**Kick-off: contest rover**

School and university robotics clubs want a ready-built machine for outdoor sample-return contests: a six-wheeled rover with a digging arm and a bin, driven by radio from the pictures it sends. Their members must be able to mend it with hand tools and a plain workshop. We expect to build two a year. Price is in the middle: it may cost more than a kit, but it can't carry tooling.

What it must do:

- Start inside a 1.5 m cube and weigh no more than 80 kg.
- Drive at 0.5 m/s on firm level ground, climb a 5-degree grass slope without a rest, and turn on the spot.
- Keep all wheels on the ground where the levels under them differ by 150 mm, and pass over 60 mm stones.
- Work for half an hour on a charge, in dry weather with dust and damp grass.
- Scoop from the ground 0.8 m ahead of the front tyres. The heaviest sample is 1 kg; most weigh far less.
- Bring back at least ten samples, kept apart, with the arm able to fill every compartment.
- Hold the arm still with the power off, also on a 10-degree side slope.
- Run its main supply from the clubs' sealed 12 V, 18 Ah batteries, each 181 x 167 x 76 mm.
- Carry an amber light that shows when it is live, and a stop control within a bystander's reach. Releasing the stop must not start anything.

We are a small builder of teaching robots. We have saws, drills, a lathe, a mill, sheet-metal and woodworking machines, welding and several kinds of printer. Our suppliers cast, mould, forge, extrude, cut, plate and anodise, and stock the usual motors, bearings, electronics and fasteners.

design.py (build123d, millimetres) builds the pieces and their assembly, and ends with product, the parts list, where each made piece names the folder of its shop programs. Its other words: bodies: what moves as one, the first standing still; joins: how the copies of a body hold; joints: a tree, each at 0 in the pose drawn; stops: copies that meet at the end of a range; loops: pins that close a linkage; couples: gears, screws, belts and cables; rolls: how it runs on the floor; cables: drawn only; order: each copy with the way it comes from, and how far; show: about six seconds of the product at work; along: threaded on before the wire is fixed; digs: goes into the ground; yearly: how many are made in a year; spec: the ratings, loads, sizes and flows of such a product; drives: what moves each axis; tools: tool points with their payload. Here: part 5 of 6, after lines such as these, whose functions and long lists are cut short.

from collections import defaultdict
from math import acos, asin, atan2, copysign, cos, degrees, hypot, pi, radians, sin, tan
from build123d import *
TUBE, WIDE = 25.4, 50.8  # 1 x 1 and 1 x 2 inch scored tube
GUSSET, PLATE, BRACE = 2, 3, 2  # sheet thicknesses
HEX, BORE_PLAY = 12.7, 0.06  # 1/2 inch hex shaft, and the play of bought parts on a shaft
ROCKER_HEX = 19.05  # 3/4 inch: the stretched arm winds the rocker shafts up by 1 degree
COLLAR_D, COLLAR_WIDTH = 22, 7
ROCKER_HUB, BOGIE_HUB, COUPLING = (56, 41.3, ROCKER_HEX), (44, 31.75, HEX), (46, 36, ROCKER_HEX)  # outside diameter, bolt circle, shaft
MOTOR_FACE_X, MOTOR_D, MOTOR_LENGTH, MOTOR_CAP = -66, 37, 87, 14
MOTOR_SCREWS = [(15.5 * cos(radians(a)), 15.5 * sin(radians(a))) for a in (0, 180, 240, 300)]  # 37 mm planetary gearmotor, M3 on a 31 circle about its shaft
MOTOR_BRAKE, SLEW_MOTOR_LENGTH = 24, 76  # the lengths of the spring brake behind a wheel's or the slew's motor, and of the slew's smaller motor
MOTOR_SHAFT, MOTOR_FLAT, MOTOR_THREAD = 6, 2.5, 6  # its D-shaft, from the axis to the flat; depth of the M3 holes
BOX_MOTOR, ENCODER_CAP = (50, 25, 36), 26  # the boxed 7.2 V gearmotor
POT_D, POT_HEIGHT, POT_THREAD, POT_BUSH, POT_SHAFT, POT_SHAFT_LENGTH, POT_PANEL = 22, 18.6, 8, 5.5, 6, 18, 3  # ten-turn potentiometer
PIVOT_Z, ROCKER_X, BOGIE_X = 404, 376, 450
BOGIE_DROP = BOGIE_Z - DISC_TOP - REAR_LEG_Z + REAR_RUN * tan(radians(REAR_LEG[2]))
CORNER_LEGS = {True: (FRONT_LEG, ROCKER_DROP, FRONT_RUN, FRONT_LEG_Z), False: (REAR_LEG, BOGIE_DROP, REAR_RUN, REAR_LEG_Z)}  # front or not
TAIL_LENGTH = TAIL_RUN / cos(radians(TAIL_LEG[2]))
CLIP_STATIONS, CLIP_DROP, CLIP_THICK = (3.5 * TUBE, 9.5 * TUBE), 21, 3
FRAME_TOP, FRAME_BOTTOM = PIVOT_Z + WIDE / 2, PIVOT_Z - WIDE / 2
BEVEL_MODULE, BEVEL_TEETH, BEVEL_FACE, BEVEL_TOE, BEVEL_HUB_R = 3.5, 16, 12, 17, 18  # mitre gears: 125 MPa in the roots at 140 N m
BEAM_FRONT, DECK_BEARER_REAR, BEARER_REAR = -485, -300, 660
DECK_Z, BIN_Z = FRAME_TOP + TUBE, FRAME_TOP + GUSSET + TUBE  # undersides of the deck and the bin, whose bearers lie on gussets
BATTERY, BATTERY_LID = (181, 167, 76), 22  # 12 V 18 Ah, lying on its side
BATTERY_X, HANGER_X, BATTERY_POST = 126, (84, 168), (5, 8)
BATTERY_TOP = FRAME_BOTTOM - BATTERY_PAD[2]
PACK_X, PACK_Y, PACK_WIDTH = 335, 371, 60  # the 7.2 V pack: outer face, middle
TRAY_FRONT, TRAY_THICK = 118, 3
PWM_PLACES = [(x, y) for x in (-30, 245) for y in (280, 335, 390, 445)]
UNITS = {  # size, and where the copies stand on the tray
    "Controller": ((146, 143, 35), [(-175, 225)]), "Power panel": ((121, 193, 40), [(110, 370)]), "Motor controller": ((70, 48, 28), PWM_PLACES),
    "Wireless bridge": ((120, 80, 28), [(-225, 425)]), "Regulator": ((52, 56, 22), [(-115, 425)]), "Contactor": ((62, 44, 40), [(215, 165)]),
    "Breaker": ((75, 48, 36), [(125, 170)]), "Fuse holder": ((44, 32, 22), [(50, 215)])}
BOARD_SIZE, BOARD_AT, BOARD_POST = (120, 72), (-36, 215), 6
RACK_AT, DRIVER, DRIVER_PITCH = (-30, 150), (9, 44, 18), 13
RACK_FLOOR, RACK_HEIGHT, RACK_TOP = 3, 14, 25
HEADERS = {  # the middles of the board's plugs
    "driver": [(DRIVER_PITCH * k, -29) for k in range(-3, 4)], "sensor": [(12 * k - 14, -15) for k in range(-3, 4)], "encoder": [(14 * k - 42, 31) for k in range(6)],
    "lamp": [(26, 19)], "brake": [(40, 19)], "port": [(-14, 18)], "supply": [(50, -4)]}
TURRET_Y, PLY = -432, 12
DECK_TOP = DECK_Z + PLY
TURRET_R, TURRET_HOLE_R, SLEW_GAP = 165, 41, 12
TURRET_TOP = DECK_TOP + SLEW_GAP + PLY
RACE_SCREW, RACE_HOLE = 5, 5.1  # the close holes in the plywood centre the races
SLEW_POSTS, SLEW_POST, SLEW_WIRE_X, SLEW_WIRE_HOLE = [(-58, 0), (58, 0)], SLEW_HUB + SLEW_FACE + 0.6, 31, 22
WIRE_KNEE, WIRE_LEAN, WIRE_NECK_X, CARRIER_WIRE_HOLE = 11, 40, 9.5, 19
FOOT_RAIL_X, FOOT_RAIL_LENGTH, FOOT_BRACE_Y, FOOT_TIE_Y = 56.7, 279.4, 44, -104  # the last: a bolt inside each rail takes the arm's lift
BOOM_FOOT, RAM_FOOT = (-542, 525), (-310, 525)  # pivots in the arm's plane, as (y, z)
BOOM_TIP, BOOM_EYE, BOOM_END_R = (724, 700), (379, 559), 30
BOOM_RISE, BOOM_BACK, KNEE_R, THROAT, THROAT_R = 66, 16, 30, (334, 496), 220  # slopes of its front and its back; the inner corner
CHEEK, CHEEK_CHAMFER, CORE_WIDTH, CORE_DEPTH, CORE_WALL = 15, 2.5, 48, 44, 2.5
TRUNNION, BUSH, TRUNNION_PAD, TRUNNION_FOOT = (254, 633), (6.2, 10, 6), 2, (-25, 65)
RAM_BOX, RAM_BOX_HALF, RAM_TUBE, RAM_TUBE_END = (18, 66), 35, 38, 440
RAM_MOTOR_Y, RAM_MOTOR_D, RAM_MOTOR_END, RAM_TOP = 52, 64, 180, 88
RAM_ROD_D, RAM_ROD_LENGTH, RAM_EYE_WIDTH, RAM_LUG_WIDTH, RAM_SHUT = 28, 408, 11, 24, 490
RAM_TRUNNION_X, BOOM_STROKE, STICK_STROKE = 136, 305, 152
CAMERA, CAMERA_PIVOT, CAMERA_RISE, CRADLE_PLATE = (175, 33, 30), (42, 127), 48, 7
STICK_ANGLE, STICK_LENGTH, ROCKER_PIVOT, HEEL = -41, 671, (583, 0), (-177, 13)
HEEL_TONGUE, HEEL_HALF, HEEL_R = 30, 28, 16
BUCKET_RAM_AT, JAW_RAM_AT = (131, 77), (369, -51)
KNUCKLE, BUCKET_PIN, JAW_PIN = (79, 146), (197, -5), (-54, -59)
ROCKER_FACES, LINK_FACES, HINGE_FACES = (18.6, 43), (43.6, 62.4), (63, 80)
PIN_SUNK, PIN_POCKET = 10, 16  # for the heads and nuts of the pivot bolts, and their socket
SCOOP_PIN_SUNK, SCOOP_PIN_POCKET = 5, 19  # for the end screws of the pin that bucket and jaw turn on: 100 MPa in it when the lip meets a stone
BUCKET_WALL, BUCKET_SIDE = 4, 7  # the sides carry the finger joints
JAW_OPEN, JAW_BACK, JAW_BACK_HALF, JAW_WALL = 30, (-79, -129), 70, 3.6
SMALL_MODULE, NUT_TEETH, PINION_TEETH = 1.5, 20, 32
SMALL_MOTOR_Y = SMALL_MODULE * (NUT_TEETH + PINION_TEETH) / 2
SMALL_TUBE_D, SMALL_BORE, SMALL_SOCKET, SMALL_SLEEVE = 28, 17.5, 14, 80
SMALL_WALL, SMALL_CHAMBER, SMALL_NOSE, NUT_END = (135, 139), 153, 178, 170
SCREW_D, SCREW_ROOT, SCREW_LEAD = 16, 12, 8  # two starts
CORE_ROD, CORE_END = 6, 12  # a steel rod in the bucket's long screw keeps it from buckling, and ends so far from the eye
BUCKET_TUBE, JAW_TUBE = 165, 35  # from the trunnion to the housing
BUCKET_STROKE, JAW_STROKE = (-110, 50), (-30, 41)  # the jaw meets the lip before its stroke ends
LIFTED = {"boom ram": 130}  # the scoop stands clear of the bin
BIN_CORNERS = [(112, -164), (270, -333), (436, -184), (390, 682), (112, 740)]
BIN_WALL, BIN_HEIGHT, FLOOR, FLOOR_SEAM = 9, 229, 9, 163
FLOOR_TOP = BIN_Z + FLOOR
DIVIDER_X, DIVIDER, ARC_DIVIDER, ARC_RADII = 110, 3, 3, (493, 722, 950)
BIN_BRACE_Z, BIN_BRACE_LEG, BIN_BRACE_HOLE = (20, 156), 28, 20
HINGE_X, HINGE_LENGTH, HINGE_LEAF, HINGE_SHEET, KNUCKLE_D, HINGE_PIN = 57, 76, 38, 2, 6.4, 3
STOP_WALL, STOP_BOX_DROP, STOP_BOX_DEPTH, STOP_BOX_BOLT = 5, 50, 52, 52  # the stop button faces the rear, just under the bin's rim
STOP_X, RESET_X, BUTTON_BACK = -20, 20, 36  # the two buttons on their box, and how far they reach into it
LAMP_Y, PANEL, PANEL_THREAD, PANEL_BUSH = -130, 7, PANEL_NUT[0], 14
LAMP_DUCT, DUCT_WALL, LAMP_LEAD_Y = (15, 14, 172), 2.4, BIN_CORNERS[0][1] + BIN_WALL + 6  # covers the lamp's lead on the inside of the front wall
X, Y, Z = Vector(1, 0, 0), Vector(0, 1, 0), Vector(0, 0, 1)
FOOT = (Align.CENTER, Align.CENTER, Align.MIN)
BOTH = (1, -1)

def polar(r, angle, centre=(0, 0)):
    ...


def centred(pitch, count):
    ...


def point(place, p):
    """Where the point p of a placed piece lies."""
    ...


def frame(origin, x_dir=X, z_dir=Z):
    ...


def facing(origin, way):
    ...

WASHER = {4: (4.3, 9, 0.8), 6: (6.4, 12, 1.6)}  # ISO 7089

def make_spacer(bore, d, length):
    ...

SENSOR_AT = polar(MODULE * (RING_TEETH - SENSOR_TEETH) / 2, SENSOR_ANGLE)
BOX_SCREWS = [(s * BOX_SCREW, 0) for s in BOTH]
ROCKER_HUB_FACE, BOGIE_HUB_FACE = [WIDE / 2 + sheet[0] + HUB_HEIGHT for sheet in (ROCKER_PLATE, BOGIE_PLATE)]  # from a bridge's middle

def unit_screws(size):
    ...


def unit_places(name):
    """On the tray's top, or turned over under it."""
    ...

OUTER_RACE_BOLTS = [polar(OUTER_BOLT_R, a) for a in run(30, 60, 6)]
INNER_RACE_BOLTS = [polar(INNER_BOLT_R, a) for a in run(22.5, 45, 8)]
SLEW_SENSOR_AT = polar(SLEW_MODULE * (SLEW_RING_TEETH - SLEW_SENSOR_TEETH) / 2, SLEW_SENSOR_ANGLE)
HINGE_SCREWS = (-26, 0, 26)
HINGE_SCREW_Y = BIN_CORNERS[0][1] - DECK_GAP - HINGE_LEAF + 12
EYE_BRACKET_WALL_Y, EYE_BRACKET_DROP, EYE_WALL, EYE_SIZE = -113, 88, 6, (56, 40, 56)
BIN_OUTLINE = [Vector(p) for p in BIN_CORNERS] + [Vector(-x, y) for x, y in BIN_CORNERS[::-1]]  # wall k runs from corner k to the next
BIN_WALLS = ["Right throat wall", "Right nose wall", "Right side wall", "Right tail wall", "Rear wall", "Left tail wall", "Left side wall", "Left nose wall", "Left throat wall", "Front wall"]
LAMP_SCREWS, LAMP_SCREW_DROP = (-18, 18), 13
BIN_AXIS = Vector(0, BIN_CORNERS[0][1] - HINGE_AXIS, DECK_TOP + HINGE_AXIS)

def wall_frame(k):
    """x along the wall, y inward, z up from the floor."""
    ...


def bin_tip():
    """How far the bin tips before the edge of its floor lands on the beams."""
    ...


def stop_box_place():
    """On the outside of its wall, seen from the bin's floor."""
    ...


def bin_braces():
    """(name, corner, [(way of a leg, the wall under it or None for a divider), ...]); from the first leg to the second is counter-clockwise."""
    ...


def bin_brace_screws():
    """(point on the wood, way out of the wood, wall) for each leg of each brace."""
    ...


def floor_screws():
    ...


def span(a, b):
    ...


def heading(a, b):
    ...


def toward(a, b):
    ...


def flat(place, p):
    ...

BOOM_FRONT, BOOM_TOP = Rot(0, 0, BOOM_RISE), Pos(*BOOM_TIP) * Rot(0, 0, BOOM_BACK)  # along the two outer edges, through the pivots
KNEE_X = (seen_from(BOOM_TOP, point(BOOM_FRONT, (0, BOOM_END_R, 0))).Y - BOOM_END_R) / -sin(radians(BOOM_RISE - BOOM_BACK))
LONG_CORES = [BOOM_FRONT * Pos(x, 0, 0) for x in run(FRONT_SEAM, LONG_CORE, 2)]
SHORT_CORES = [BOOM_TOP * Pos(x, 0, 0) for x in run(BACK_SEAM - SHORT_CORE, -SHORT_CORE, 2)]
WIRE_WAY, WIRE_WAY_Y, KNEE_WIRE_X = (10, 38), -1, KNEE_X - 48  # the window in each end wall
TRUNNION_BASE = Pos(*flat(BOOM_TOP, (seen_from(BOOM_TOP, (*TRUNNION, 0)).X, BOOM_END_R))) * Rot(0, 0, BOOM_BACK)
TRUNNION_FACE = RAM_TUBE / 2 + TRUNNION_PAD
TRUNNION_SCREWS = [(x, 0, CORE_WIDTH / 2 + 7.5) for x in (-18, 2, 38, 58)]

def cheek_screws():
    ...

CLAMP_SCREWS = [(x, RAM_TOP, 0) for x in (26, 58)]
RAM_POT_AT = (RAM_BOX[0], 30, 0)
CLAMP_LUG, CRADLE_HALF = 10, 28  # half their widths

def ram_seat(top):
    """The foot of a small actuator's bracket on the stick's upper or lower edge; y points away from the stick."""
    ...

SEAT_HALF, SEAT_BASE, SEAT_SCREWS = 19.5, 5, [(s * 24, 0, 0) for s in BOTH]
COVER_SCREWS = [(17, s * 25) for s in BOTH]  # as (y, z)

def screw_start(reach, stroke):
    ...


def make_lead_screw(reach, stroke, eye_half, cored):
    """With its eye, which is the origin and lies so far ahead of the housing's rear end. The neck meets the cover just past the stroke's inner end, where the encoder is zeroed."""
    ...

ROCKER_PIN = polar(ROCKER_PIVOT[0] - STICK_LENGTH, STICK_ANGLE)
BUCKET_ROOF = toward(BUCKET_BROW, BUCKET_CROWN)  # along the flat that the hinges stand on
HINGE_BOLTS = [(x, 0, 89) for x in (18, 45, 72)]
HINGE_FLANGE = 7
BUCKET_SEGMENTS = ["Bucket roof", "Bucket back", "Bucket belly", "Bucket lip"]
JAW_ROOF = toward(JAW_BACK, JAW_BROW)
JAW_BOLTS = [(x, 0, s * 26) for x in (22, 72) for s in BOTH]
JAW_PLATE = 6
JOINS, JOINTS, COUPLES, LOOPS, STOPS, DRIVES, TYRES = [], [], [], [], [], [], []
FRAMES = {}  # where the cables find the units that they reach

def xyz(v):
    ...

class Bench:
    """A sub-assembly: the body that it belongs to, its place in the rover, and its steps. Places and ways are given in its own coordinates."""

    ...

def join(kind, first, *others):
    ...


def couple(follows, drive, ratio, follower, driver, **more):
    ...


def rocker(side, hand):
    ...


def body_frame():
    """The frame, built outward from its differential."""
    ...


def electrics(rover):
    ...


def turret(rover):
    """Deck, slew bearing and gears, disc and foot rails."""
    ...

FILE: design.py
def sample_bin(rover):
    box = rover.aside("bin", Pos(0, 0, FLOOR_TOP), "bin")
    floors = [box.put("Front floor"), box.put("Rear floor", way=Y)]
    join("glue", *floors)
    walls = [box.put(name, wall_frame(k), Z, BIN_HEIGHT + 10) for k, name in enumerate(BIN_WALLS)]
    for k, wall in enumerate(walls):
        join("glue", wall, walls[k - 1], *[floor for floor, rear in zip(floors, (False, True)) if any((p.Y > FLOOR_SEAM) == rear for p in (BIN_OUTLINE[k], BIN_OUTLINE[(k + 1) % 10]))])
    box.drive("Wood screw 3x25", [p - Z * FLOOR for p in floor_screws()], -Z)
    straight = box.put_all("Straight divider", [frame((s * DIVIDER_X, 0, 0), Y, X) for s in BOTH], Z, BIN_HEIGHT + 10)
    for name, at, legs in bin_braces():
        box.put_all(name, [frame(at + Z * z, legs[0][0]) for z in BIN_BRACE_Z], Z, BIN_HEIGHT)
    for at, way, wall in bin_brace_screws():
        if wall is None:
            box.bolts(3, 12, [at + way * BRACE], way, BRACE + DIVIDER)
        else:
            box.drive("Tapping screw 2.9x9.5", [at + way * BRACE], way)
    for divider in straight:
        join("glue", divider, *floors)
    for name, radius in zip(("Inner divider", "Middle divider", "Outer divider"), ARC_RADII):
        join("glue", box.put(name, Pos(0, TURRET_Y, 0), Z, BIN_HEIGHT + 10), floors[radius + TURRET_Y > FLOOR_SEAM])
    front = BIN_CORNERS[0][1]
    for s in BOTH:
        at = Pos(s * HINGE_X, front, DECK_TOP - FLOOR_TOP)
        box.unit([("Hinge bin leaf", at, None), ("Hinge deck leaf", at, "frame")], -Y, 10)
    box.drive("Wood screw 3x20", [(s * HINGE_X + x, front - HINGE_SHEET, -FLOOR / 2) for s in BOTH for x in HINGE_SCREWS[::2]], -Y)
    stop = box.aside("stop button", stop_box_place())
    stop.put("Stop box")
    for piece, x in (("Stop button", STOP_X), ("Reset button", RESET_X)):
        stop.put(piece, Pos(x, 0, STOP_BOX_DEPTH))
        stop.put("Panel nut", facing((x, 0, STOP_BOX_DEPTH - PANEL), -Z), -Z, 55)
    out, bolts = stop.way(Z), [point(stop_box_place(), (s * STOP_BOX_BOLT, 0, 4)) for s in BOTH]
    box.fit(stop, out)
    box.drive("Screw M4x25", bolts, out)
    box.nuts(4, box.washers(4, [p - out * (4 + BIN_WALL) for p in bolts], -out), -out)
    join("glue", walls[-1], box.put("Lamp duct", Pos(0, front + BIN_WALL, 0), Y, 20))
    lamp = box.aside("lamp", Pos(0, LAMP_Y, BIN_HEIGHT))
    lamp.put("Lamp clip", Pos(0, front - LAMP_Y, 0))
    lamp.unit([("Lamp base", Pos(0, 0, PANEL), None), ("Lamp lens", Pos(0, 0, PANEL), None)], Z)
    lamp.put("Panel nut", facing((0, 0, 0), -Z), -Z)
    box.fit(lamp)
    box.drive("Tapping screw 2.9x13", [(x, front - 4, BIN_HEIGHT - LAMP_SCREW_DROP) for x in LAMP_SCREWS], -Y)
    rover.fit(box, Z, 60)
    rover.joint("bin", "frame", BIN_AXIS, X, range=[0, bin_tip()], after={"slew": 180}, holds_by="hand")  # its weight keeps it down; tipped, it opens the electronics bay
    STOPS.extend([{"joint": "bin", "at": 0, "between": [floors[1], "Bearer-1"]}, {"joint": "bin", "at": bin_tip(), "between": [floors[0], "Beam-1"]}])
    rover.drive("Tapping screw 2.9x13", [(s * HINGE_X + x, HINGE_SCREW_Y, DECK_TOP + HINGE_SHEET) for s in BOTH for x in HINGE_SCREWS], Z)


# The arm, in its own plane
ARM = frame((0, 0, 0), Y, X)
BOOM_PLACE = Pos(*BOOM_FOOT)
STICK_PLACE = BOOM_PLACE * Pos(*BOOM_TIP) * Rot(0, 0, STICK_ANGLE)
SCOOP_PLACE = Pos(*flat(STICK_PLACE, (STICK_LENGTH, 0)))
EYE_AT, TRUNNION_AT, HEEL_AT = flat(BOOM_PLACE, BOOM_EYE), flat(BOOM_PLACE, TRUNNION), flat(STICK_PLACE, HEEL)
BOOM_RAM_PLACE = toward(RAM_FOOT, EYE_AT) * Rot(180, 0, 0)
STICK_RAM_PLACE = toward(TRUNNION_AT, HEEL_AT) * Pos(-RAM_TRUNNION_X, 0, 0)
SMALL_RAMS = {  # trunnion, pin, tube, stroke, half the width of the eye
    "bucket": (flat(STICK_PLACE, BUCKET_RAM_AT), flat(SCOOP_PLACE, KNUCKLE), BUCKET_TUBE, BUCKET_STROKE, ROCKER_FACES[0] - 0.4),
    "jaw": (flat(STICK_PLACE, JAW_RAM_AT), flat(SCOOP_PLACE, JAW_PIN), JAW_TUBE, JAW_STROKE, LINK_FACES[0] - 0.4)}
JAW_SHUT = round(span(SMALL_RAMS["jaw"][0], flat(SCOOP_PLACE * Rot(0, 0, JAW_OPEN), JAW_PIN)) - span(*SMALL_RAMS["jaw"][:2]), 3)  # the stroke that shuts the jaw on the lip
RAIL_GAP = FOOT_RAIL_X - TUBE / 2
ARM_SPACERS = {  # bore, diameter, and the faces between which each lies
    "Boom spacer": (12.4, 22, CORE_WIDTH / 2 + CHEEK, RAIL_GAP), "Ram foot spacer": (12.4, 20, RAM_LUG_WIDTH / 2, RAIL_GAP), "Ram eye spacer": (12.4, 20, RAM_EYE_WIDTH / 2, CORE_WIDTH / 2),
    "Stick spacer": (12.4, 30, 1.5 * PLY, CORE_WIDTH / 2), "Tip spacer": (12.4, 48, 1.5 * PLY, LINK_FACES[0])}
PINS = {"Foot pin": 2 * FOOT_RAIL_X + TUBE, "Boom pin": CORE_WIDTH + 2 * CHEEK, "Heel pin": 2 * HEEL_HALF, "Scoop pin": 2 * (HINGE_FACES[1] - SCOOP_PIN_SUNK)}  # their lengths


def make_arm_spacer(name):
    bore, d, z0, z1 = ARM_SPACERS[name]
    return make_spacer(bore, d, z1 - z0 - 0.3)


def make_small_screw(name):
    trunnion, pin, length, stroke, eye = SMALL_RAMS[name]
    return make_lead_screw(span(trunnion, pin) - length, stroke, eye, name == "bucket")


def make_core_rod():
    trunnion, pin, length, stroke, _ = SMALL_RAMS["bucket"]
    with BuildPart() as core:
        Cylinder(CORE_ROD / 2, round(-screw_start(span(trunnion, pin) - length, stroke) - CORE_END - 1), align=FOOT)
    return core.part


def arm_spacers(bench, piece, at, way, body, travel=40):
    return bench.put_all(piece, [facing((*at, s * (ARM_SPACERS[piece][2] + 0.15)), s * Z) for s in BOTH], way, travel, body)


def arm_pin(bench, d, length, at, half, body, washers=()):
    """A pivot bolt with washers on the sides given. Its lock nut is set to leave the joint free; only the camera's is drawn tight."""
    for s in washers:
        bench.washers(d, [(*at, s * half)], s * Z, body)
    bench.bolts(d, length, [(*at, half + WASHER[d][2] * (1 in washers))], Z, 2 * half + WASHER[d][2] * len(washers), body=body)


def pivot_pin(bench, piece, at, body):
    """A plain pin; its end screws seat on the pin, and leave the joint free."""
    length = PINS[piece]
    bench.put(piece, Pos(*at, -length / 2), Z, length + 10, body)
    for s in BOTH:
        bench.end_screw((*at, s * length / 2), s * Z, body)


def large_ram(arm, name, place, length, stroke, trunnions):
    ram, rod = arm.aside(name, place, f"{name} case"), f"{name} rod"
    here = Location()
    case, _, _, moving = ram.unit([(f"{name.capitalize()} case", here, None), (f"{name.capitalize()} motor", here, None), (f"{name.capitalize()} potentiometer", here, None), (f"{name.capitalize()} rod", Pos(length, 0, 0), rod)], Z)
    ram.joint(f"{name} case", "boom" if trunnions else "turret", (RAM_TRUNNION_X * trunnions, 0, 0), Z)
    low = round(RAM_SHUT - length + 0.5)
    ram.joint(name, ram.body, (RAM_TUBE_END - 40, 0, 0), X, "slide", rod, range=[low, low + stroke], after=LIFTED if trunnions else {"slew": 180})
    LOOPS.append({"between": [rod, name.split()[0]], "at": xyz(ram.at((length, 0, 0))), "axis": xyz(X)})
    DRIVES.append({"joint": name, "by": [case, moving], "rated": 900, "peak": 1850, "speed": 88})  # at 30 and 60 A
    FRAMES[name] = ram.place
    return ram


def small_ram(arm, name, works):
    trunnion, pin, length, stroke, _ = SMALL_RAMS[name]
    flip = Rot(0 if name == "bucket" else 180, 0, 0)
    ram, slide, reach = arm.aside(f"{name} ram", toward(trunnion, pin) * flip * Pos(length, 0, 0), f"{name} ram case"), f"{name} ram", span(trunnion, pin) - length
    housing = ram.put("Actuator housing")
    face = frame((SMALL_WALL[0], SMALL_MOTOR_Y, 0), Y, -X)
    past_collar = [xyz(ram.way(move)) for move in (-X * (SMALL_WALL[0] - SMALL_SLEEVE + 2), Y * 16, -X * 20)]
    motor, _, shaft = ram.unit([("Scoop motor", face, None), ("Scoop motor encoder", face, None), ("Scoop motor shaft", face, f"{name} pinion")], -X, 57, path=past_collar)
    ram.drive("Screw M3x8", [(SMALL_WALL[1], SMALL_MOTOR_Y + y, 0) for y, _ in BOX_SCREWS], X)
    nut = ram.put("Lead nut", Location(), X, 25, f"{name} nut")
    gear = ram.aside("pinion", frame((SMALL_WALL[1] + 0.4, SMALL_MOTOR_Y, 0), Y, X), f"{name} pinion")
    pinion = gear.put("Actuator pinion")
    join("glue", pinion, gear.put("Shaft insert", way=-Z, travel=15))
    ram.fit(gear, X, 20)
    ram.put("Actuator cover", Location(), X, 25)
    ram.drive("Tapping screw 2.9x13", [(SMALL_CHAMBER + 4, *p) for p in COVER_SCREWS], X)
    screw = ram.put(f"{name.capitalize()} lead screw", Pos(reach, 0, 0), X, stroke[1] + 60, f"{name} screw", lead=SCREW_LEAD, at=xyz(ram.at((0, 0, 0))))
    if name == "bucket":
        join("glue", screw, ram.put("Core rod", facing((reach - CORE_END, 0, 0), -X), -X, reach, f"{name} screw"))
    join("glue", housing, ram.put(f"{name.capitalize()} actuator tube", Pos(-length, 0, 0), -X, 20))
    ram.joint(ram.body, "stick", (-length, 0, 0), Z)
    ram.joint(slide, ram.body, (SMALL_CHAMBER, 0, 0), X, "slide", f"{name} screw", range=list(stroke), after=LIFTED)
    ram.joint(f"{name} nut", ram.body, (SMALL_CHAMBER, 0, 0), X)
    ram.joint(f"{name} pinion", ram.body, (SMALL_WALL[1], SMALL_MOTOR_Y, 0), X)
    couple(f"{name} nut", slide, -360 / SCREW_LEAD, nut, screw, starts=2)
    couple(f"{name} pinion", f"{name} nut", -NUT_TEETH / PINION_TEETH, pinion, nut)
    LOOPS.append({"between": [f"{name} screw", works], "at": xyz(arm.at((*pin, 0))), "axis": xyz(X)})
    DRIVES.append({"joint": slide, "by": [motor, shaft], "rated": 75, "peak": 200, "speed": 21})  # greased, a quarter of the motor's work reaches the eye
    FRAMES[slide] = ram.place
    return ram


def boom_bench(arm):
    boom = arm.aside("boom", BOOM_PLACE, "boom")
    cheeks = [boom.put("Right cheek")]
    boom.put("Foot core", BOOM_FRONT, -Z)
    for piece, place in [*[("Long core", p) for p in LONG_CORES], ("Knee core", Location()), *[("Short core", p) for p in SHORT_CORES], ("Tip core", BOOM_TOP)]:
        boom.put(piece, place, -Z, 60)
    cheeks.append(boom.put("Left cheek", way=-Z))
    for cheek, s in zip(cheeks, BOTH):
        join("glue", cheek, boom.put("Pivot bush", facing((0, 0, s * (CORE_WIDTH / 2 + CHEEK)), -s * Z), s * Z, 15))
    boom.drive("Wood screw 4x75", [(*p, -CORE_WIDTH / 2 - CHEEK) for p in cheek_screws()], -Z)
    return boom


def bucket_bench(arm):
    bucket = arm.aside("bucket", SCOOP_PLACE, "bucket")
    segments = [bucket.put(name, way=Z, travel=220) for name in BUCKET_SEGMENTS]
    for k, segment in enumerate(segments):
        join("glue", segment, segments[k - 1])
    up = point(BUCKET_ROOF, Y) - BUCKET_ROOF.position
    for side in ("Right", "Left"):
        bucket.put(f"{side} bucket hinge", BUCKET_ROOF, up)
    heads = [point(BUCKET_ROOF, (x, HINGE_FLANGE, s * z)) for x, _, z in HINGE_BOLTS for s in BOTH]
    bucket.drive("Screw M4x20", heads, up)
    bucket.step([bucket.copy("Nut M4", facing(p - up * (HINGE_FLANGE + BUCKET_WALL), -up)) for p in heads], -up, 60, path=[xyz(bucket.way(-up * 60)), xyz(bucket.way(-X * 120))])
    return bucket


def stick_bench(arm):
    """The stick with its scoop and both small actuators."""
    stick = arm.aside("stick", STICK_PLACE, "stick")
    left = stick.put("Stick side", Pos(0, 0, -PLY))
    middle, heel = stick.put("Stick middle"), stick.put("Heel")
    right = stick.put("Stick side", Pos(0, 0, PLY))
    for layer, s in zip((right, left), BOTH):
        bushes = stick.put_all("Pivot bush", [facing((x, 0, s * PLY / 2), s * Z) for x in (0, STICK_LENGTH)], s * Z, 15)
        join("glue", layer, middle, heel, *bushes, stick.put("Heel cheek", Pos(0, 0, 1.5 * PLY if s > 0 else -HEEL_HALF), s * Z, 10))
    for top, name in ((True, "Bucket"), (False, "Jaw")):
        seat = ram_seat(top)
        up = point(seat, Y) - seat.position
        stick.put(f"{name} actuator seat", seat, up)
        stick.drive("Tapping screw 3.5x25", [point(seat, (x, SEAT_BASE, 0)) for x, _, _ in SEAT_SCREWS], up)
    scoop = arm.aside("scoop", SCOOP_PLACE, "stick")
    scoop.steps = stick.steps
    for s in BOTH:
        scoop.put("Tip spacer", facing((0, 0, s * (ARM_SPACERS["Tip spacer"][2] + 0.15)), s * Z), s * Z, 10, "bucket")
    jaw, up = scoop.aside("jaw", body="jaw"), point(JAW_ROOF, Y) - JAW_ROOF.position
    jaw.put("Jaw shell", JAW_ROOF)
    jaw.put("Jaw yoke", JAW_ROOF, up)
    jaw.bolts(4, 20, [point(JAW_ROOF, (x, JAW_PLATE, z)) for x, _, z in JAW_BOLTS], up, JAW_PLATE + JAW_WALL)
    scoop.fit(jaw, -Y, 80)
    scoop.fit(bucket_bench(arm), X, 80)
    pivot_pin(scoop, "Scoop pin", (0, 0), "bucket")
    for name, place in (("rocker", toward(ROCKER_PIN, KNUCKLE)), ("link", toward(KNUCKLE, BUCKET_PIN))):
        pair = scoop.aside(name, place, f"bucket {name}")
        join("glue", pair.put(f"Right bucket {name}"), pair.put(f"Left bucket {name}", way=-Z, travel=15))
        scoop.fit(pair, Vector(1, 1, 0), 90)
        if name == "rocker":
            arm_pin(scoop, 6, 80, ROCKER_PIN, ROCKER_FACES[1] - PIN_SUNK, "bucket rocker", BOTH)
    arm_pin(scoop, 6, 150, BUCKET_PIN, HINGE_FACES[1] - PIN_SUNK, "bucket")
    for name, works, at, way in (("bucket", "bucket link", KNUCKLE, Y), ("jaw", "jaw", JAW_PIN, -X)):
        scoop.fit(small_ram(arm, name, works), way, 90)
        arm_pin(scoop, 4, 50, flat(SCOOP_PLACE.inverse(), SMALL_RAMS[name][0]), SEAT_HALF, "stick")
        arm_pin(scoop, 6, 120, at, LINK_FACES[1] - PIN_SUNK, works, BOTH)
    for name, on, at in (("bucket", "stick", (0, 0)), ("jaw", "stick", (0, 0)), ("bucket rocker", "stick", ROCKER_PIN), ("bucket link", "bucket rocker", KNUCKLE)):
        scoop.joint(name, on, (*at, 0), Z)
    LOOPS.append({"between": ["bucket link", "bucket"], "at": xyz(scoop.at((*BUCKET_PIN, 0))), "axis": xyz(X)})
    return stick


def the_arm(rover):
    arm = Bench("arm", "turret", ARM)
    arm.steps = rover.steps
    arm.joint("boom", "turret", (*BOOM_FOOT, 0), Z)
    arm.joint("stick", "boom", (*flat(BOOM_PLACE, BOOM_TIP), 0), Z)
    arm.fit(large_ram(arm, "boom ram", BOOM_RAM_PLACE, span(RAM_FOOT, EYE_AT), BOOM_STROKE, False), Y, 80)
    arm_spacers(arm, "Ram foot spacer", RAM_FOOT, -X, "turret")
    pivot_pin(arm, "Foot pin", RAM_FOOT, "turret")
    arm.fit(boom_bench(arm), Vector(-1, 1, 0), 120)
    arm_spacers(arm, "Boom spacer", BOOM_FOOT, Y, "turret")
    pivot_pin(arm, "Foot pin", BOOM_FOOT, "turret")
    arm_spacers(arm, "Ram eye spacer", EYE_AT, Vector(1, -1, 0), "boom", 60)
    pivot_pin(arm, "Boom pin", EYE_AT, "boom")
    arm.fit(stick_bench(arm), Y, 300)
    arm_spacers(arm, "Stick spacer", flat(BOOM_PLACE, BOOM_TIP), X, "boom", 60)
    pivot_pin(arm, "Boom pin", flat(BOOM_PLACE, BOOM_TIP), "boom")
    ram = large_ram(arm, "stick ram", STICK_RAM_PLACE, RAM_TRUNNION_X + span(TRUNNION_AT, HEEL_AT), STICK_STROKE, True)
    ram.put("Camera clamp", way=Y)
    ram.drive("Screw M4x12", [Vector(p) + Y * 6 for p in CLAMP_SCREWS], Y)
    head = ram.aside("camera", Pos(*CAMERA_PIVOT) * Rot(0, 0, -heading(TRUNNION_AT, HEEL_AT)))
    head.put("Camera cradle")
    head.unit([("Stereo camera", Pos(0, CAMERA_RISE, 0), None), ("Camera glass", Pos(0, CAMERA_RISE, 0), None)], Y)
    head.drive("Screw M6x16", head.washers(6, [(0, CAMERA_RISE - CRADLE_PLATE, 0)], -Y), -Y)
    ram.fit(head, Y)
    arm_pin(ram, 6, 70, CAMERA_PIVOT, CRADLE_HALF, ram.body, BOTH)
    FRAMES["camera"] = head.place
    base = arm.aside("trunnions", BOOM_PLACE * TRUNNION_BASE, "boom")
    base.steps = rover.steps
    for side in ("Right", "Left"):
        base.put(f"{side} trunnion bracket", way=Y)
    base.drive("Tapping screw 4.2x38", [(x, 6, s * z) for x, _, z in TRUNNION_SCREWS for s in BOTH], Y)
    arm.fit(ram, Y, 80)
    for s in BOTH:
        arm.put("Trunnion bush", facing((*TRUNNION_AT, s * TRUNNION_FACE), s * Z), s * Z, 25, ram.body)
        arm.drive("Screw M6x12", [(*TRUNNION_AT, s * (TRUNNION_FACE + BUSH[2]))], s * Z, ram.body)
    pivot_pin(arm, "Heel pin", HEEL_AT, "stick")


ROVER = body_frame()
electrics(ROVER)
for SIDE, HAND in (("right", 1), ("left", -1)):
    ROVER.fit(rocker(SIDE, HAND), HAND * X, 90)
    ROVER.end_screw((HAND * (ROCKER_X + ROCKER_HUB_FACE), 0, PIVOT_Z), HAND * X, f"{SIDE} rocker", 6)
turret(ROVER)
sample_bin(ROVER)
the_arm(ROVER)


# ---------------------------------------------------------------- cables
CABLES, HERE, TRAY = [], Location(), Pos(0, 0, FRAME_BOTTOM)
BLACK, RED, GREY = "black rubber", "red plastic", "grey plastic"
# Supply leads and the large actuators' leads are single cores, red and black; the cables to motors, sensors and plugs are sheathed bundles
# Where one crosses an edge without a grommet, it gets braided sleeving, which isn't drawn
POWER_LEAD, BRANCH_LEAD = 7, 5  # diameters: single cores of 16 and 6 mm2
WHEEL_LEAD, SMALL_LEAD, SCOOP_LEAD, SIGNAL_LEAD = 5, 3.5, 5.5, 2.5  # a pair of 1.5 mm2, for a wheel with its brake's two cores of 0.35 in the hollows; one core of 1.5 or up to three of 0.5; a pair of 0.5 with an encoder's four cores; up to four signal cores
BEND = 3.4  # bend radius in diameters
OVER_UNITS, OVER_FRAME = 44, 62  # heights above the tray
LANES = [(0, -3.2), (-3, 1.7), (0.6, 3.9), (3.6, 1)]  # in a clip's eye: wheel motor, steering motor, potentiometer, encoder


def on(body, place, *points):
    """Corners of a cable's way, tied to a body; with no body the cable hangs free there."""
    return [(body, point(place, p)) for p in points]


def cable(d, finish, *runs):
    corners, through = [corner for each in runs for corner in each], []
    ways = [(b - a).normalized() for (_, a), (_, b) in zip(corners, corners[1:])]
    for k, (body, at) in enumerate(corners):
        into, out = ways[max(k - 1, 0)], ways[min(k, len(ways) - 1)]
        lead = BEND * d * tan(radians(into.get_angle(out) / 2))
        if body:
            through += [[body, xyz(at + way * reach), xyz(way)] for way, reach in ([(into, -lead), (out, lead)] if lead > 0.5 else [(out, 0)])]
    CABLES.append({"d": d, "finish": finish, "through": through})


def on_unit(name, *points, k=0):
    return on("frame", TRAY * unit_places(name)[k], *points)


def from_header(name, k, height):
    """Straight up from a plug on the expansion board."""
    return on("frame", TRAY * Pos(*BOARD_AT) * Pos(*HEADERS[name][k]), (0, 0, BOARD_POST + 1.6), (0, 0, height))


def from_driver(k, y):
    x = RACK_AT[0] + centred(DRIVER_PITCH, 7)[k]
    return on("frame", TRAY, (x, RACK_AT[1] - DRIVER[1] / 2, 17.5), (x, y, 17.5))


def from_controller(k, pole=-1):
    out = 1 if PWM_PLACES[k][0] > 0 else -1
    return on_unit("Motor controller", (out * 28, 9 * pole, 23), (out * 42, 9 * pole - 13, OVER_UNITS), k=k)


def supply_cables():
    blade, level = BATTERY[0] / 2 - 11, BATTERY_TOP - BATTERY[2] + 12
    end, gap = BATTERY[1] / 2 - 4, TRAY_FRONT - 12
    for pole, colour, y, sag in ((1, RED, 125, 70), (-1, BLACK, 150, 120)):
        left, right = pole * blade - BATTERY_X, pole * blade + BATTERY_X
        cable(POWER_LEAD, colour, on("frame", HERE, (left, end, level), (left, y, level - 7), (left + 85, y, level - sag), (right - 85, y, level - sag), (right, y, level - 7), (right, end, level - 3)))
    plus, minus = BATTERY_X + blade, BATTERY_X - blade
    cable(POWER_LEAD, RED, on("frame", HERE, (plus, end, level), (plus, gap + 20, level + 8)), on_unit("Breaker", (60, 0, 44), (32, 0, 34)))
    cable(POWER_LEAD, BLACK, on("frame", HERE, (minus, end, level), (minus, gap, level)), on("frame", TRAY, (minus, gap, 26)), on_unit("Power panel", (-30, -150, 16), (-30, -96.5, 16)))
    cable(POWER_LEAD, RED, on_unit("Breaker", (-29.5, 3, 34)), on("frame", TRAY, (96, gap - 2, -40), (120, gap - 2, 40)), on_unit("Contactor", (-60, 0, 38), (-26, 0, 38)))
    cable(POWER_LEAD, RED, on_unit("Contactor", (23, 3, 37), (23, 45, 34)), on_unit("Power panel", (30, -140, 16), (30, -96.5, 16)))
    cable(SMALL_LEAD, RED, on_unit("Breaker", (-29.5, -3, 34), (-29.5, -45, 34)), on_unit("Fuse holder", (36, 0, 8), (22, 0, 8)))
    cable(SMALL_LEAD, RED, on_unit("Fuse holder", (-22, 0, 8), (-50, 0, 30)), on("frame", TRAY, (-100, gap, -33), (-102, gap, 46), (-90, 330, 46)), on_unit("Regulator", (10, -55, 7), (10, -28, 7)))
    cable(SMALL_LEAD, RED, on_unit("Fuse holder", (0, 16, 8), (0, 50, 30)), on("frame", TRAY, (55, gap + 26, -32), (195, gap + 26, -32), (195, gap, -32), (195, gap, 16)), on_unit("Contactor", (-15, -22, 16)))
    cable(SMALL_LEAD, BLACK, on_unit("Power panel", (-60.5, -6, 20), (-85, -6, 20)), on("frame", TRAY, (-70, 362, 7)), on_unit("Regulator", (18, -55, 7), (18, -28, 7)))
    cable(SMALL_LEAD, BLACK, on_unit("Contactor", (-26, 22, 8), (-26, 50, 8)), on_unit("Power panel", (45, -125, 8), (45, -96.5, 8)))
    for colour, x in ((RED, -10), (BLACK, -16)):
        cable(SMALL_LEAD, colour, on_unit("Regulator", (x, -28, 7), (x, -60, 7)), on_unit("Controller", (60 + x, 100, 12), (60 + x, 71.5, 12)))
        cable(SMALL_LEAD, colour, on_unit("Regulator", (-26, x + 13, 7)), on_unit("Wireless bridge", (60, x + 13, 7)))
    cable(WHEEL_LEAD, GREY, on_unit("Controller", (-40, 71.5, 12)), on_unit("Wireless bridge", (10, -40, 12)))
    pack = FRAMES["pack"] * Pos(PACK_WIDTH / 2 - 11, BATTERY[1] / 2, 12 - BATTERY[2]) * Pos(22 - PACK_WIDTH, 0, 0)
    inlet = TRAY * Pos(*BOARD_AT) * Pos(*HEADERS["supply"][0], BOARD_POST + 1.6)
    cable(BRANCH_LEAD, RED, on("frame", pack, (0, -4, 0), (0, 22, 0), (-45, 22, 20), (-45, -345, 40)), on("frame", TRAY, (240, gap + 3, 16)), on_unit("Contactor", (20, -22, 16)))
    cable(BRANCH_LEAD, BLACK, on("frame", pack, (PACK_WIDTH - 22, -4, 0), (8, 30, 0), (-52, 30, 20), (-52, -345, 40)), on("frame", TRAY, (230, gap + 4, 30), (150, gap + 4, 30), (70, 160, 40)), on("frame", inlet, (0, 3.6, 36), (0, 3.6, 0)))
    cable(BRANCH_LEAD, RED, on_unit("Contactor", (-15, 22, 16), (-15, 47, 24)), on("frame", inlet, (60, -3.6, 38), (0, -3.6, 38), (0, -3.6, 0)))
    cable(BRANCH_LEAD, BLACK, on_unit("Contactor", (-31, 8, 20), (-70, 8, 20)), on_unit("Power panel", (0, -140, 20), (0, -96.5, 20)))  # the back contact, which brakes
    under, turn = BIN_Z - 12, BIN_AXIS.Y + 35  # the buttons' three cores run under the bin and turn at its hinges
    buttons, back = Pos(0, 0, FLOOR_TOP) * stop_box_place(), STOP_BOX_DEPTH - BUTTON_BACK
    cable(SMALL_LEAD, BLACK, on("bin", buttons, (STOP_X + 9.5, 0, back + 6), (RESET_X - 9.5, 0, back + 6)))
    cable(SMALL_LEAD, BLACK, on("bin", buttons, (STOP_X, 0, back), (STOP_X, 0, 3), (STOP_X, STOP_BOX_DROP - BIN_HEIGHT - FLOOR - 12, 3)),
          on("bin", HERE, (-150, BEARER_REAR + 20, under), (-150, turn + 40, under)), on(None, HERE, (-150, turn, under)), on("frame", HERE, (-178, turn, under - 3), (-178, gap, under + 2), (170, gap, under + 2)),
          on_unit("Contactor", (-45, 60, OVER_UNITS + 2), (0, 60, 24), (0, 22, 24)))
    for k, (x, y) in enumerate(PWM_PLACES):
        side = 1 if x > 0 else -1
        for colour, pole in ((RED, 1), (BLACK, -1)):
            cable(BRANCH_LEAD, colour, on_unit("Power panel", (side * 58.5, 19 * (2 * (k % 4) - 3 + pole / 2), 35)), on_unit("Motor controller", (-side * 31, 9 * pole, 24), k=k))
        cable(SIGNAL_LEAD, GREY, on_unit("Controller", (54, 10 * k - 20, 35), (54, 10 * k - 20, OVER_UNITS + 4)), on_unit("Motor controller", (-side * 28, -20, OVER_UNITS + 2), (-side * 28, -20, 20), k=k))
    for k in range(7):
        cable(WHEEL_LEAD, GREY, from_header("driver", k, 43), on("frame", TRAY * Pos(*RACK_AT) * Pos(centred(DRIVER_PITCH, 7)[k], -14, 0), (0, 0, 43), (0, 0, RACK_FLOOR + DRIVER[2])))
    for k in range(2):  # the encoders' cores, broken out of the scoop motors' cables
        x, y = 60 - 8 * k, TRAY_FRONT - 3 - 4 * k
        cable(SIGNAL_LEAD, GREY, on_unit("Controller", (x, -71.5, 23), (x, y - UNITS["Controller"][1][0][1], 23)), from_driver(3 + k, y)[::-1])
    cable(SIGNAL_LEAD, GREY, from_header("port", 0, 22), on_unit("Controller", (73, HEADERS["port"][0][1] + BOARD_AT[1] - UNITS["Controller"][1][0][1], 22)))


def to_rocker(side, hand, lane, ahead):
    """Down between the cross tube and the tray, and across to the rocker under its pivot."""
    x, z, y = hand * (250 + 7 * lane), FRAME_BOTTOM - 34 - 6 * lane, -ahead * 22
    return [*on("frame", HERE, (x, 88 + 12 * ahead, FRAME_BOTTOM + OVER_UNITS), (x, 88 + 12 * ahead, z), (x, y, z)), *on(None, HERE, (hand * 325, y, z - 30)), *on(f"{side} rocker", HERE, (hand * (ROCKER_X - 12), y, z - 4))]


def to_bogie(side, hand, lane):
    tail = FRAMES[f"{side} rocker legs"][1] * Pos(0, hand * (4 + 6 * (lane % 2)), -32 - 6 * (lane // 2))
    return [*on(f"{side} rocker", tail, (70, 0, 0), (TAIL_LENGTH - 45, 0, 0)), *on(None, FRAMES[f"{side} bogie"], (-hand * 50, -10, -95 - 6 * lane)),
            *on(f"{side} bogie", FRAMES[f"{side} bogie"], (-hand * 14, 10, -BOGIE_DROP - 30 - 6 * lane))]


def wheel_plug(y):
    return [(MOTOR_FACE_X - MOTOR_LENGTH - MOTOR_CAP + 2.8, y, z) for z in (44, 9)]


def leg_cables(side, hand):
    first, encoders = (4, 3) if hand > 0 else (0, 0)
    for end, (name, front) in enumerate((("front", True), ("rear", False))):
        body, leg = f"{side} {'rocker' if front else 'bogie'}", CORNER_LEGS[front][0]
        axis, disc, cage = FRAMES[body + " legs"][end], FRAMES[f"{side} {name} steering"], FRAMES[f"{side} {name} wheel"]
        last, inboard, slot = leg[3] + CLIP_STATIONS[front], (-hand if front else hand), (5 if hand > 0 else 0) + end

        def along(lane):
            eye = axis * Pos(0, inboard * (WIDE / 2 - 6) + LANES[lane][0], LANES[lane][1] - CLIP_DROP)
            return [*to_rocker(side, hand, lane, 1 if front else -1), *([] if front else to_bogie(side, hand, lane)), *on(body, eye, (55, 0, 0), (last + (22 if lane in (1, 2) else 32), 0, 0))]

        def to_wheel(shift):
            """In a loop, for the steering."""
            loop = cage * Pos(-shift, 0, 0)
            return [*on(body, loop, (-143, -inboard * 125, 115), (-139, -inboard * 105, 45)), *on(f"{side} {name} steering", loop, (-99, -inboard * 55, 40), (-116, -inboard * shift, 44)),
                    *on(f"{side} {name} steering", cage, *wheel_plug(-inboard * shift))]

        cable(WHEEL_LEAD, BLACK, from_controller(first + 2 * end), along(0), to_wheel(0))
        cable(SIGNAL_LEAD, GREY, from_header("encoder", encoders + 2 * end, OVER_UNITS + 8), along(3), to_wheel(7))
        cable(SMALL_LEAD, BLACK, from_driver(slot, 84 + 14 * front), along(1), on(body, axis, (last + 38, -38, -24)), on(body, disc, (108, 42, 13), (30, 42, 13), (0, 38, 4), (0, BOX_MOTOR[1] / 2, 4)))
        cable(SIGNAL_LEAD, GREY, from_header("sensor", slot, OVER_UNITS), along(2), on(body, axis, (last + 38, -44, -22)), on(body, disc, (106, 48, 13), (24, 48, 13), (16, 46, -8), (*polar(POT_D / 2, 35, SENSOR_AT), -8)))
    for d, finish, start, lane, y in ((WHEEL_LEAD, BLACK, from_controller(first + 1), 4, 0), (SIGNAL_LEAD, GREY, from_header("encoder", encoders + 1, OVER_UNITS + 8), 5, 7)):
        cable(d, finish, start, to_rocker(side, hand, lane, -1), to_bogie(side, hand, lane), on(f"{side} bogie", FRAMES[f"{side} middle wheel"] * Pos(0, 0, 26), wheel_plug(y)[0]), on(f"{side} bogie", FRAMES[f"{side} middle wheel"], wheel_plug(y)[1]))


def forward(x, start=TRAY_FRONT):
    """Over the frame and under the bin, from the tray to the deck."""
    return on("frame", TRAY, (x, start, OVER_FRAME), (x, TURRET_Y + 140, OVER_FRAME))

def through_slew(side, lane, z, start=TRAY_FRONT):
    """Up through the slew plate, in through the carrier and up through the liner; from there to the boom's foot the cable is free to twist."""
    dx, dy = polar(5.6, 36 + 72 * lane)
    x, y, low = side * (SLEW_WIRE_X + dx), TURRET_Y + dy, DECK_Z - 34 - lane * 6
    knee, neck_x = DECK_Z + WIRE_KNEE + dx * tan(radians(WIRE_LEAN / 2)), side * (WIRE_NECK_X + dx)
    neck = knee + (SLEW_WIRE_X - WIRE_NECK_X) / tan(radians(WIRE_LEAN))
    return [*forward(side * (100 + 8 * lane), start), *on("frame", HERE, (side * 92, y, low), (x, y, low), (x, y, knee), (neck_x, y, neck), (neck_x, y, neck + 10)),
            *on(None, HERE, (z, TURRET_Y + 8, TURRET_TOP + 50))]


def up_boom(z):
    return [*on(None, ARM, (TURRET_Y + 30, TURRET_TOP + 90, z)), *on("boom", ARM * BOOM_PLACE * BOOM_FRONT, (66, -40, z), (100, WIRE_WAY_Y, z))]


def out_of_knee(z):
    return on("boom", ARM * BOOM_PLACE * BOOM_FRONT, (KNEE_WIRE_X - 8, WIRE_WAY_Y, z), (KNEE_WIRE_X, BOOM_END_R + 14, z))


def out_of_tip(z):
    bend = (KNEE_X - (BOOM_END_R - WIRE_WAY_Y) * tan(radians((BOOM_RISE - BOOM_BACK) / 2)), WIRE_WAY_Y, z)
    return [*on("boom", ARM * BOOM_PLACE * BOOM_FRONT, bend), *on("boom", ARM * BOOM_PLACE * BOOM_TOP, (-96, WIRE_WAY_Y, z), (-86, -36, z)), *on(None, ARM * STICK_PLACE, (10, -130, z))]


def arm_cables():
    cap = [(x, SMALL_MOTOR_Y - 16, -8) for x in (-60, SMALL_WALL[0] - BOX_MOTOR[2] - ENCODER_CAP)]  # along the actuator's tube
    stick, boom_ram, stick_ram = ARM * STICK_PLACE, FRAMES["boom ram"], FRAMES["stick ram"]
    for lane, (colour, pole) in enumerate(((RED, 1), (BLACK, -1))):
        socket, z = [(94 + 4 * pole, RAM_MOTOR_Y, -RAM_MOTOR_D / 2 - out) for out in (26, 0)], -13 - 2.7 * pole
        cable(BRANCH_LEAD, colour, from_controller(7, pole), on("frame", TRAY, (172, 400 + 8 * pole, OVER_UNITS + 2), (140 - 4 * pole, 330, OVER_UNITS + 6)), through_slew(1, lane, 22 + 3 * pole),
              on(None, HERE, (40, TURRET_Y + 30, TURRET_TOP + 120 + 4 * pole)), on("boom ram case", boom_ram, (84 + 4 * pole, -30, -56), *socket))
        cable(BRANCH_LEAD, colour, from_controller(3, pole), through_slew(-1, lane, z), up_boom(z), out_of_knee(z), on(None, stick_ram, (10 + 4 * pole, -40, -80)), on("stick ram case", stick_ram, (60 + 4 * pole, 20, -58), *socket))
    pot = [(8, RAM_POT_AT[1], z) for z in (-28, -9)]
    cable(SIGNAL_LEAD, GREY, from_header("sensor", 4, OVER_FRAME), through_slew(1, 4, 16), on(None, HERE, (28, TURRET_Y + 70, TURRET_TOP + 40)), on("boom ram case", boom_ram, (-16, -22, -28), (-16, RAM_POT_AT[1], -28), *pot))
    cable(SIGNAL_LEAD, GREY, from_header("sensor", 3, OVER_FRAME), through_slew(-1, 2, -6), up_boom(-6), out_of_knee(-6), on(None, stick_ram, (-20, -35, -50)), on("stick ram case", stick_ram, (0, RAM_POT_AT[1], -46), *pot))
    cable(SMALL_LEAD, BLACK, on_unit("Controller", (40, -71.5, 18), (40, -92, 18)), through_slew(-1, 3, -2.5), up_boom(-2.5), out_of_knee(-2.5), on(None, stick_ram, (-30, -30, -70)),
          on("stick ram case", FRAMES["camera"], (40, -60, -60), (40, CAMERA_RISE + CAMERA[2] / 2, -60), (CAMERA[1] / 2, CAMERA_RISE + CAMERA[2] / 2, -60)))
    cable(SCOOP_LEAD, BLACK, from_driver(3, 100), through_slew(1, 2, 3, 90), up_boom(3), out_of_tip(3), on("stick", stick, (90, -42, 0), (120, -36, -27), (180, 50, -27)),
          on(None, stick, (200, 92, -24)), on("bucket ram case", FRAMES["bucket ram"], *cap))
    cable(SCOOP_LEAD, BLACK, from_driver(4, 106), through_slew(1, 3, 10, 96), up_boom(10), out_of_tip(10), on("stick", stick, (90, -36, 10), (270, -38, 10)),
          on(None, stick, (310, -70, 10)), on("jaw ram case", FRAMES["jaw ram"], *cap))


def deck_cables():
    deck, brake, duct = Pos(0, TURRET_Y, DECK_Z - PLATE), -SLEW_MOTOR_LENGTH - MOTOR_BRAKE / 2, FLOOR_TOP + LAMP_DUCT[2]
    cable(SIGNAL_LEAD, BLACK, from_header("brake", 0, OVER_FRAME), forward(68), on("frame", deck, (0, 70, brake), (0, MOTOR_D / 2, brake)))
    cable(WHEEL_LEAD, BLACK, from_driver(2, 94), forward(76, 84), on("frame", deck, (0, 70, 6 - SLEW_MOTOR_LENGTH), (0, MOTOR_D / 2, 6 - SLEW_MOTOR_LENGTH)))
    cable(SIGNAL_LEAD, GREY, from_header("sensor", 2, OVER_FRAME), forward(88), on("frame", deck * Pos(*SLEW_SENSOR_AT), (0, 40, -12), (0, POT_D / 2, -12)))
    cable(SIGNAL_LEAD, BLACK, from_header("lamp", 0, OVER_FRAME), on("frame", TRAY, (-70, TRAY_FRONT, OVER_FRAME), (-70, -75, OVER_FRAME)), on(None, TRAY, (-50, LAMP_LEAD_Y + 10, OVER_FRAME - 2)),
          on("bin", HERE, (0, LAMP_LEAD_Y, FRAME_BOTTOM + OVER_FRAME), (0, LAMP_LEAD_Y, duct + 4), (0, LAMP_Y, duct + 23), (0, LAMP_Y, FLOOR_TOP + BIN_HEIGHT + PANEL - 30)))
    eye = deck * Pos(-EYE_SIZE[0] / 2, EYE_BRACKET_WALL_Y - 20, 4 - EYE_BRACKET_DROP + EYE_SIZE[2] / 2)
    cable(SMALL_LEAD, GREY, on_unit("Controller", (20, -71.5, 18), (20, -92, 18)), forward(-136), on("frame", eye, (-80, 0, 0), (0, 0, 0)))


supply_cables()
leg_cables("right", 1)
leg_cables("left", -1)
arm_cables()
deck_cables()


# ---------------------------------------------------------------- what each piece is
BLUE, PAINT, ZINC = "#0a3a9c plastic", "#e2e2e2 paint", "zinc steel"
KINDS = {  # material and finish
    "tube": ("aluminium 6061-T6", "aluminium"), "sheet": ("aluminium 5052-H32", "aluminium"), "plate": ("aluminium 6061-T6", "aluminium"), "shaft": ("aluminium 7075-T6", "aluminium"),
    "brace": ("galvanised steel DX51D", ZINC), "steel": ("structural steel S355", ZINC), "alloy": ("alloy steel 42CrMo4", "blackened steel"),
    "stock": ("aluminium 6061-T6", "aluminium"), "black": ("aluminium 6061-T6", "black anodised aluminium"), "print": ("ABS", BLUE), "pale": ("ABS", "#d8d8d8 plastic"),
    "nylon": ("PA12", BLUE), "ply": ("plywood", PAINT), "clear": ("PC", "clear"), "board": ("FR4", "green plastic")}
MADE = {
    "tube": ["Cage rail", "Cage top rail", "Cage strut", "Cage cross tube", "Front leg", "Rear leg", "Tail tube", "Right middle leg",
        "Left middle leg", "Stiffener", "Front tube", "Rear tube", "Side tube", "Cross tube", "Inner rib", "Outer rib", "Beam", "Bearer",
        "Beam tail", "Deck bearer", "Pack mount", "Foot rail"],
    "sheet": ["Lower disc", "Cage gusset", "Cage end strap", "Cage lid", "Steering base", "Corner gusset", "Tee gusset", "Right bogie outer plate",
        "Right bogie inner plate", "Left bogie outer plate", "Left bogie inner plate"],
    "print": ["Right rocker core", "Right bogie core", "Right middle foot", "Right trunnion bracket", "Right bucket hinge", "Right bucket rocker",
        "Right bucket link", "Left rocker core", "Left bogie core", "Left middle foot", "Left trunnion bracket", "Left bucket hinge",
        "Left bucket rocker", "Left bucket link", "Bumper", "Axle spacer", "Wheel motor mount", "Steering ring", "Lower carrier", "Upper carrier",
        "Front leg support", "Rear leg support", "Tail cap", "Small cap", "Beam cap", "Pointed cap", "Strap spacer", "Cable clip", "Rocker spacer",
        "Bogie spacer", "Gear guard", "Battery bar", "Pack bar", "Pack saddle", "Board post", "Driver rack", "Driver bar", "Stop box", "Slew carrier",
        "Camera hanger", "Lamp clip", "Foot core", "Long core", "Knee core", "Short core", "Tip core", "Camera clamp", "Camera cradle", "Heel",
        "Bucket actuator seat", "Jaw actuator seat", "Actuator housing", "Actuator cover", "Actuator pinion", "Bucket actuator tube",
        "Jaw actuator tube", "Jaw yoke", "Jaw shell", "Ram foot spacer", "Ram eye spacer", "Stick spacer", "Tip spacer", "Bucket roof",
        "Bucket back", "Bucket belly", "Bucket lip", "Heel cheek", "Coupling spacer", "Fork spacer", "Battery pad", "Rail cap", "Lamp duct"],
    "pale": ["Boom spacer", "Turret liner"],
    "ply": ["Right cheek", "Left cheek", "Deck", "Turret disc", "Stick side", "Stick middle", "Front floor", "Rear floor", "Straight divider",
        "Inner divider", "Middle divider", "Outer divider", "Right throat wall", "Right nose wall", "Right side wall", "Right tail wall", "Rear wall",
        "Left tail wall", "Left side wall", "Left nose wall", "Left throat wall", "Front wall"],
    "plate": ["Bearing plate", "Front disc", "Rear disc", "Tail plate", "Slew plate", "Bin prop", "Beam strap", "Beam tie",
        "Right rocker outer plate", "Right rocker inner plate", "Left rocker outer plate", "Left rocker inner plate"],
    "shaft": ["Axle", "Bogie shaft"],
    "brace": ["Tall brace", "Short brace", "Narrow brace", "Stub brace", "Small brace", "Tail strap", "Nose brace", "Tail brace",
        "Rear divider brace", "Front divider brace"],
    "steel": ["Rocker stop fork", "Bogie stop fork"],
    "nylon": ["Lead nut", "Bucket lead screw", "Jaw lead screw", "Planet gear", "Sensor pinion", "Slew ring", "Slew planet", "Slew sensor pinion"],
    "alloy": ["Rocker shaft", "Spider", "Foot pin", "Boom pin", "Heel pin", "Scoop pin", "Core rod"],
    "stock": ["Deck angle", "Tray rail", "Short crush tube", "Frame crush tube", "Long crush tube", "Planet sleeve", "Stop pin sleeve",
        "Battery post", "Pack post", "Block spacer", "Prop sleeve"],
    "black": ["Bearing block"],
    "clear": ["Tray"],
    "board": ["Expansion board"],
}


def thread(d, pitch, start, end, male=False):
    return {"male": male, "d": d, "pitch": pitch, "from": xyz(start), "to": xyz(end)}


def tapped(d, pitch, points, way, depth):
    return [thread(d, pitch, p, Vector(p) + way * depth) for p in points]


def bought(name, material, finish, grams, threads=None):
    return {"bought": name, "material": material, "finish": finish, "grams": grams, **({"threads": threads} if threads else {})}


def bought_unit(name, title, grams, finish="black plastic"):
    return {name: bought(title, "ABS", finish, grams, tapped(4, 0.7, [(*p, 0) for p in unit_screws(UNITS[name][0])], Z, 8))}


def bought_box_motor(name, title):
    return {name: bought(title, "ABS", "#1e4a38 plastic", 84, tapped(3, 0.5, [(*p, 0) for p in BOX_SCREWS], Z, 7)), f"{name} shaft": bought(title, STEEL, "steel", 3)}


def bought_ram(name, stroke, trunnions=()):
    title = f"linear actuator 12 V 340 W, {stroke} stroke, 2.5:1 belt and self-locking lead screw, with limit switches and ten-turn potentiometer"
    return {f"{name} case": bought(title, "aluminium 6061-T6", "#5a5a5a paint", 1050, [*tapped(4, 0.7, CLAMP_SCREWS, -Y, 9), *trunnions]), f"{name} motor": bought(title, "mild steel S235", "steel", 1270),
            f"{name} potentiometer": bought(title, "ABS", "#2a30d0 plastic", 20), f"{name} rod": bought(title, "aluminium 6061-T6", "#4a4a4a paint", 300)}


STEEL, ALLOY, CASE_STEEL, MITRE = "mild steel S235", "aluminium 6061-T6", "case-hardening steel 16MnCr5", f"hardened mitre gear, module {BEVEL_MODULE}, {BEVEL_TEETH} teeth"
FR8, FR12, WHEEL = "flanged ball bearing FR8ZZ, 1/2 inch hex bore", "flanged ball bearing FR12ZZ, 3/4 inch hex bore", "pneumatic wheel 8 inch, 1/2 inch hex bore"
PLANETARY, SPRING_BRAKE = "planetary gear motor 12 V 37 mm 100:1, 63 rpm", "spring-applied brake of 0.03 N m on the rotor"
GEARMOTOR = f"{PLANETARY}, 3 N m rated, 7.2 N m and 13.8 A at stall, with encoder and {SPRING_BRAKE}, coil 12 V 3 W"
SLEW_MOTOR, HINGE = f"{PLANETARY}, 6 N m and 11.5 A at stall, with {SPRING_BRAKE}, coil 6 to 9 V 3 W", "brass butt hinge 76 mm"
BOXED, TURNTABLE, SLEW_BEARING = "boxed gear motor 7.2 V, 100 rpm, 1.67 N m and 4.8 A at stall", "ball turntable bearing 150 mm, square", "ball turntable bearing 320 mm, ring"
POT, STEREO, LAMP = "potentiometer 10k, ten turns", "stereo camera 5 V 2 W, USB, 120 baseline", "signal lamp 6 to 12 V 1 W LED, amber"
BOUGHT = {
    "Bearing outer ring": bought(FR8, STEEL, "steel", 12), "Bearing inner ring": bought(FR8, STEEL, "steel", 9),
    "Main bearing outer ring": bought(FR12, STEEL, "steel", 40), "Main bearing inner ring": bought(FR12, STEEL, "steel", 24),
    "Hex collar": bought("shaft collar, 1/2 inch hex bore", ALLOY, "black paint", 5, tapped(4, 0.7, [(0, -COLLAR_D / 2, COLLAR_WIDTH / 2)], Y, (COLLAR_D - HEX - BORE_PLAY) / 2)),
    "Coupling flange": bought("set-screw hub 46 mm, 3/4 inch hex bore", ALLOY, "black paint", 24, tapped(4, 0.7, [(0, -COUPLING[0] / 2, COLLAR_WIDTH / 2)], Y, (COUPLING[0] - ROCKER_HEX - BORE_PLAY) / 2)),
    "Penny washer M4": bought("penny washer 4.3 x 12 x 1", STEEL, ZINC, 0.8), "Penny washer M5": bought("penny washer 5.3 x 18 x 1.2", STEEL, ZINC, 2), "Penny washer M6": bought("penny washer 6.4 x 25 x 1.6", STEEL, ZINC, 6),
    "Rocker hub": bought("hub 56 mm, 3/4 inch hex bore", ALLOY, "black paint", 26), "Bogie hub": bought("hub 44 mm, 1/2 inch hex bore", ALLOY, "black paint", 17),
    "Bevel gear": bought(f"{MITRE}, 3/4 inch hex bore", CASE_STEEL, "blackened steel", 190),
    "Bevel idler": bought(f"{MITRE}, 12 bore", CASE_STEEL, "blackened steel", 220), "Thrust washer": bought("thrust washer 12 x 24 x 1.5", "phosphor bronze", "brass", 4),
    "Sun gear": bought("steel pinion, 24 diametral pitch, 12 teeth, 1/8 inch square bore", "sintered steel", "steel", 11), "Shaft insert": bought("square shaft insert, 3.2 in 6.35 x 10", STEEL, "steel", 2),
    "Slew sun": bought("steel pinion, module 1.5, 12 teeth, 6 mm D-bore", "sintered steel", "steel", 23), "Plate grommet": bought("cable grommet for a 22 hole", "rubber", BLACK, 1),
    "Tyre": bought(WHEEL, "rubber", "#a8a8b4 rubber", 330), "Wheel hub": bought(WHEEL, "PA6", "black plastic", 190),
    "Wheel brake": bought(GEARMOTOR, STEEL, "blackened steel", 90), "Wheel motor": bought(GEARMOTOR, STEEL, "zinc steel", 380, tapped(3, 0.5, [(*p, 0) for p in MOTOR_SCREWS], -Z, MOTOR_THREAD)), "Wheel encoder": bought(GEARMOTOR, "ABS", "black plastic", 15), "Wheel motor shaft": bought(GEARMOTOR, STEEL, "steel", 6),
    "Slew motor": bought(SLEW_MOTOR, STEEL, "zinc steel", 330, tapped(3, 0.5, [(*p, 0) for p in MOTOR_SCREWS], -Z, MOTOR_THREAD)), "Slew motor shaft": bought(SLEW_MOTOR, STEEL, "steel", 6),
    "Slew brake": bought(SLEW_MOTOR, STEEL, "blackened steel", 90),
    **bought_box_motor("Boxed motor", BOXED), **bought_box_motor("Scoop motor", f"{BOXED}, with encoder"), "Scoop motor encoder": bought(f"{BOXED}, with encoder", "ABS", "#7fe8d8 plastic", 14),
    **{f"Turntable {half} plate": bought(TURNTABLE, STEEL, ZINC, 115) for half in ("lower", "upper")},
    "Inner race": bought(SLEW_BEARING, ALLOY, "aluminium", 330, tapped(RACE_SCREW, 0.8, [(*p, 0) for p in INNER_RACE_BOLTS], Z, SLEW_GAP - 1)),
    "Outer race": bought(SLEW_BEARING, ALLOY, "aluminium", 370, tapped(RACE_SCREW, 0.8, [(*p, SLEW_GAP) for p in OUTER_RACE_BOLTS], -Z, SLEW_GAP - 1)),
    "Potentiometer": bought(POT, "ABS", "#2a30d0 plastic", 18, [thread(POT_THREAD, 0.75, (0, 0, 0), (0, 0, -POT_BUSH), True)]), "Potentiometer shaft": bought(POT, STEEL, "steel", 3),
    **bought_ram("Boom ram", BOOM_STROKE), **bought_ram("Stick ram", STICK_STROKE, [t for s in BOTH for t in tapped(6, 1, [(RAM_TRUNNION_X, 0, s * TRUNNION_FACE)], -s * Z, 6.8)]),
    **{name: bought("plain bush 6 x 10 x 6", "phosphor bronze", "brass", 2.5) for name in ("Trunnion bush", "Stop bush")}, "Pivot bush": bought("plain bush 12 x 14 x 12", "phosphor bronze", "brass", 4),
    "Battery": bought("sealed lead-acid battery 12 V 18 Ah", "ABS", "#8a8d92 plastic", 5700), "Servo pack": bought("NiMH battery pack 7.2 V 10 Ah with 30 A fuse and thermal cut-out", "ABS", "#707070 plastic", 1150),
    **bought_unit("Controller", "real-time robot controller 12 V 10 W, with tilt sensor, ten PWM ports, ten digital ports and a 34-pin MXP port (16 digital lines, I2C on two)", 330, "#7a7d84 plastic"),
    **bought_unit("Power panel", "power distribution panel 12 V, 16 branches with self-resetting fuses of 7.5 and 40 A", 600),
    **bought_unit("Motor controller", "PWM motor controller 12 V 60 A, with brake mode", 90), **bought_unit("Wireless bridge", "wireless bridge 12 V 8 W", 160, "white plastic"),
    **bought_unit("Regulator", "buck-boost voltage regulator 12 V 5 A", 100), **bought_unit("Breaker", "main breaker switch 12 V 120 A", 110),
    **bought_unit("Fuse holder", "blade fuse holder 12 V with 7.5 A fuse", 20), **bought_unit("Contactor", "two-pole changeover contactor 12 V 150 A, with auxiliary make contact, coil with diode", 250),
    "Small motor driver": bought("PWM motor driver 7.2 V 10 A, short-circuit proof", "ABS", "black plastic", 9),
    "Stop button": bought("emergency stop button 22 mm, 12 V 10 A", "ABS", "red plastic", 45, [thread(PANEL_THREAD, 1.5, (0, 0, 0), (0, 0, -PANEL_BUSH), True)]),
    "Reset button": bought("push button 22 mm, normally open, 12 V 10 A", "ABS", "blue plastic", 25, [thread(PANEL_THREAD, 1.5, (0, 0, 0), (0, 0, -PANEL_BUSH), True)]),
    "Lamp base": bought(LAMP, "ABS", "#c8c8d8 plastic", 30, [thread(PANEL_THREAD, 1.5, (0, 0, 0), (0, 0, -PANEL_BUSH), True)]), "Lamp lens": bought(LAMP, "PC", "#e8d890 plastic", 12),
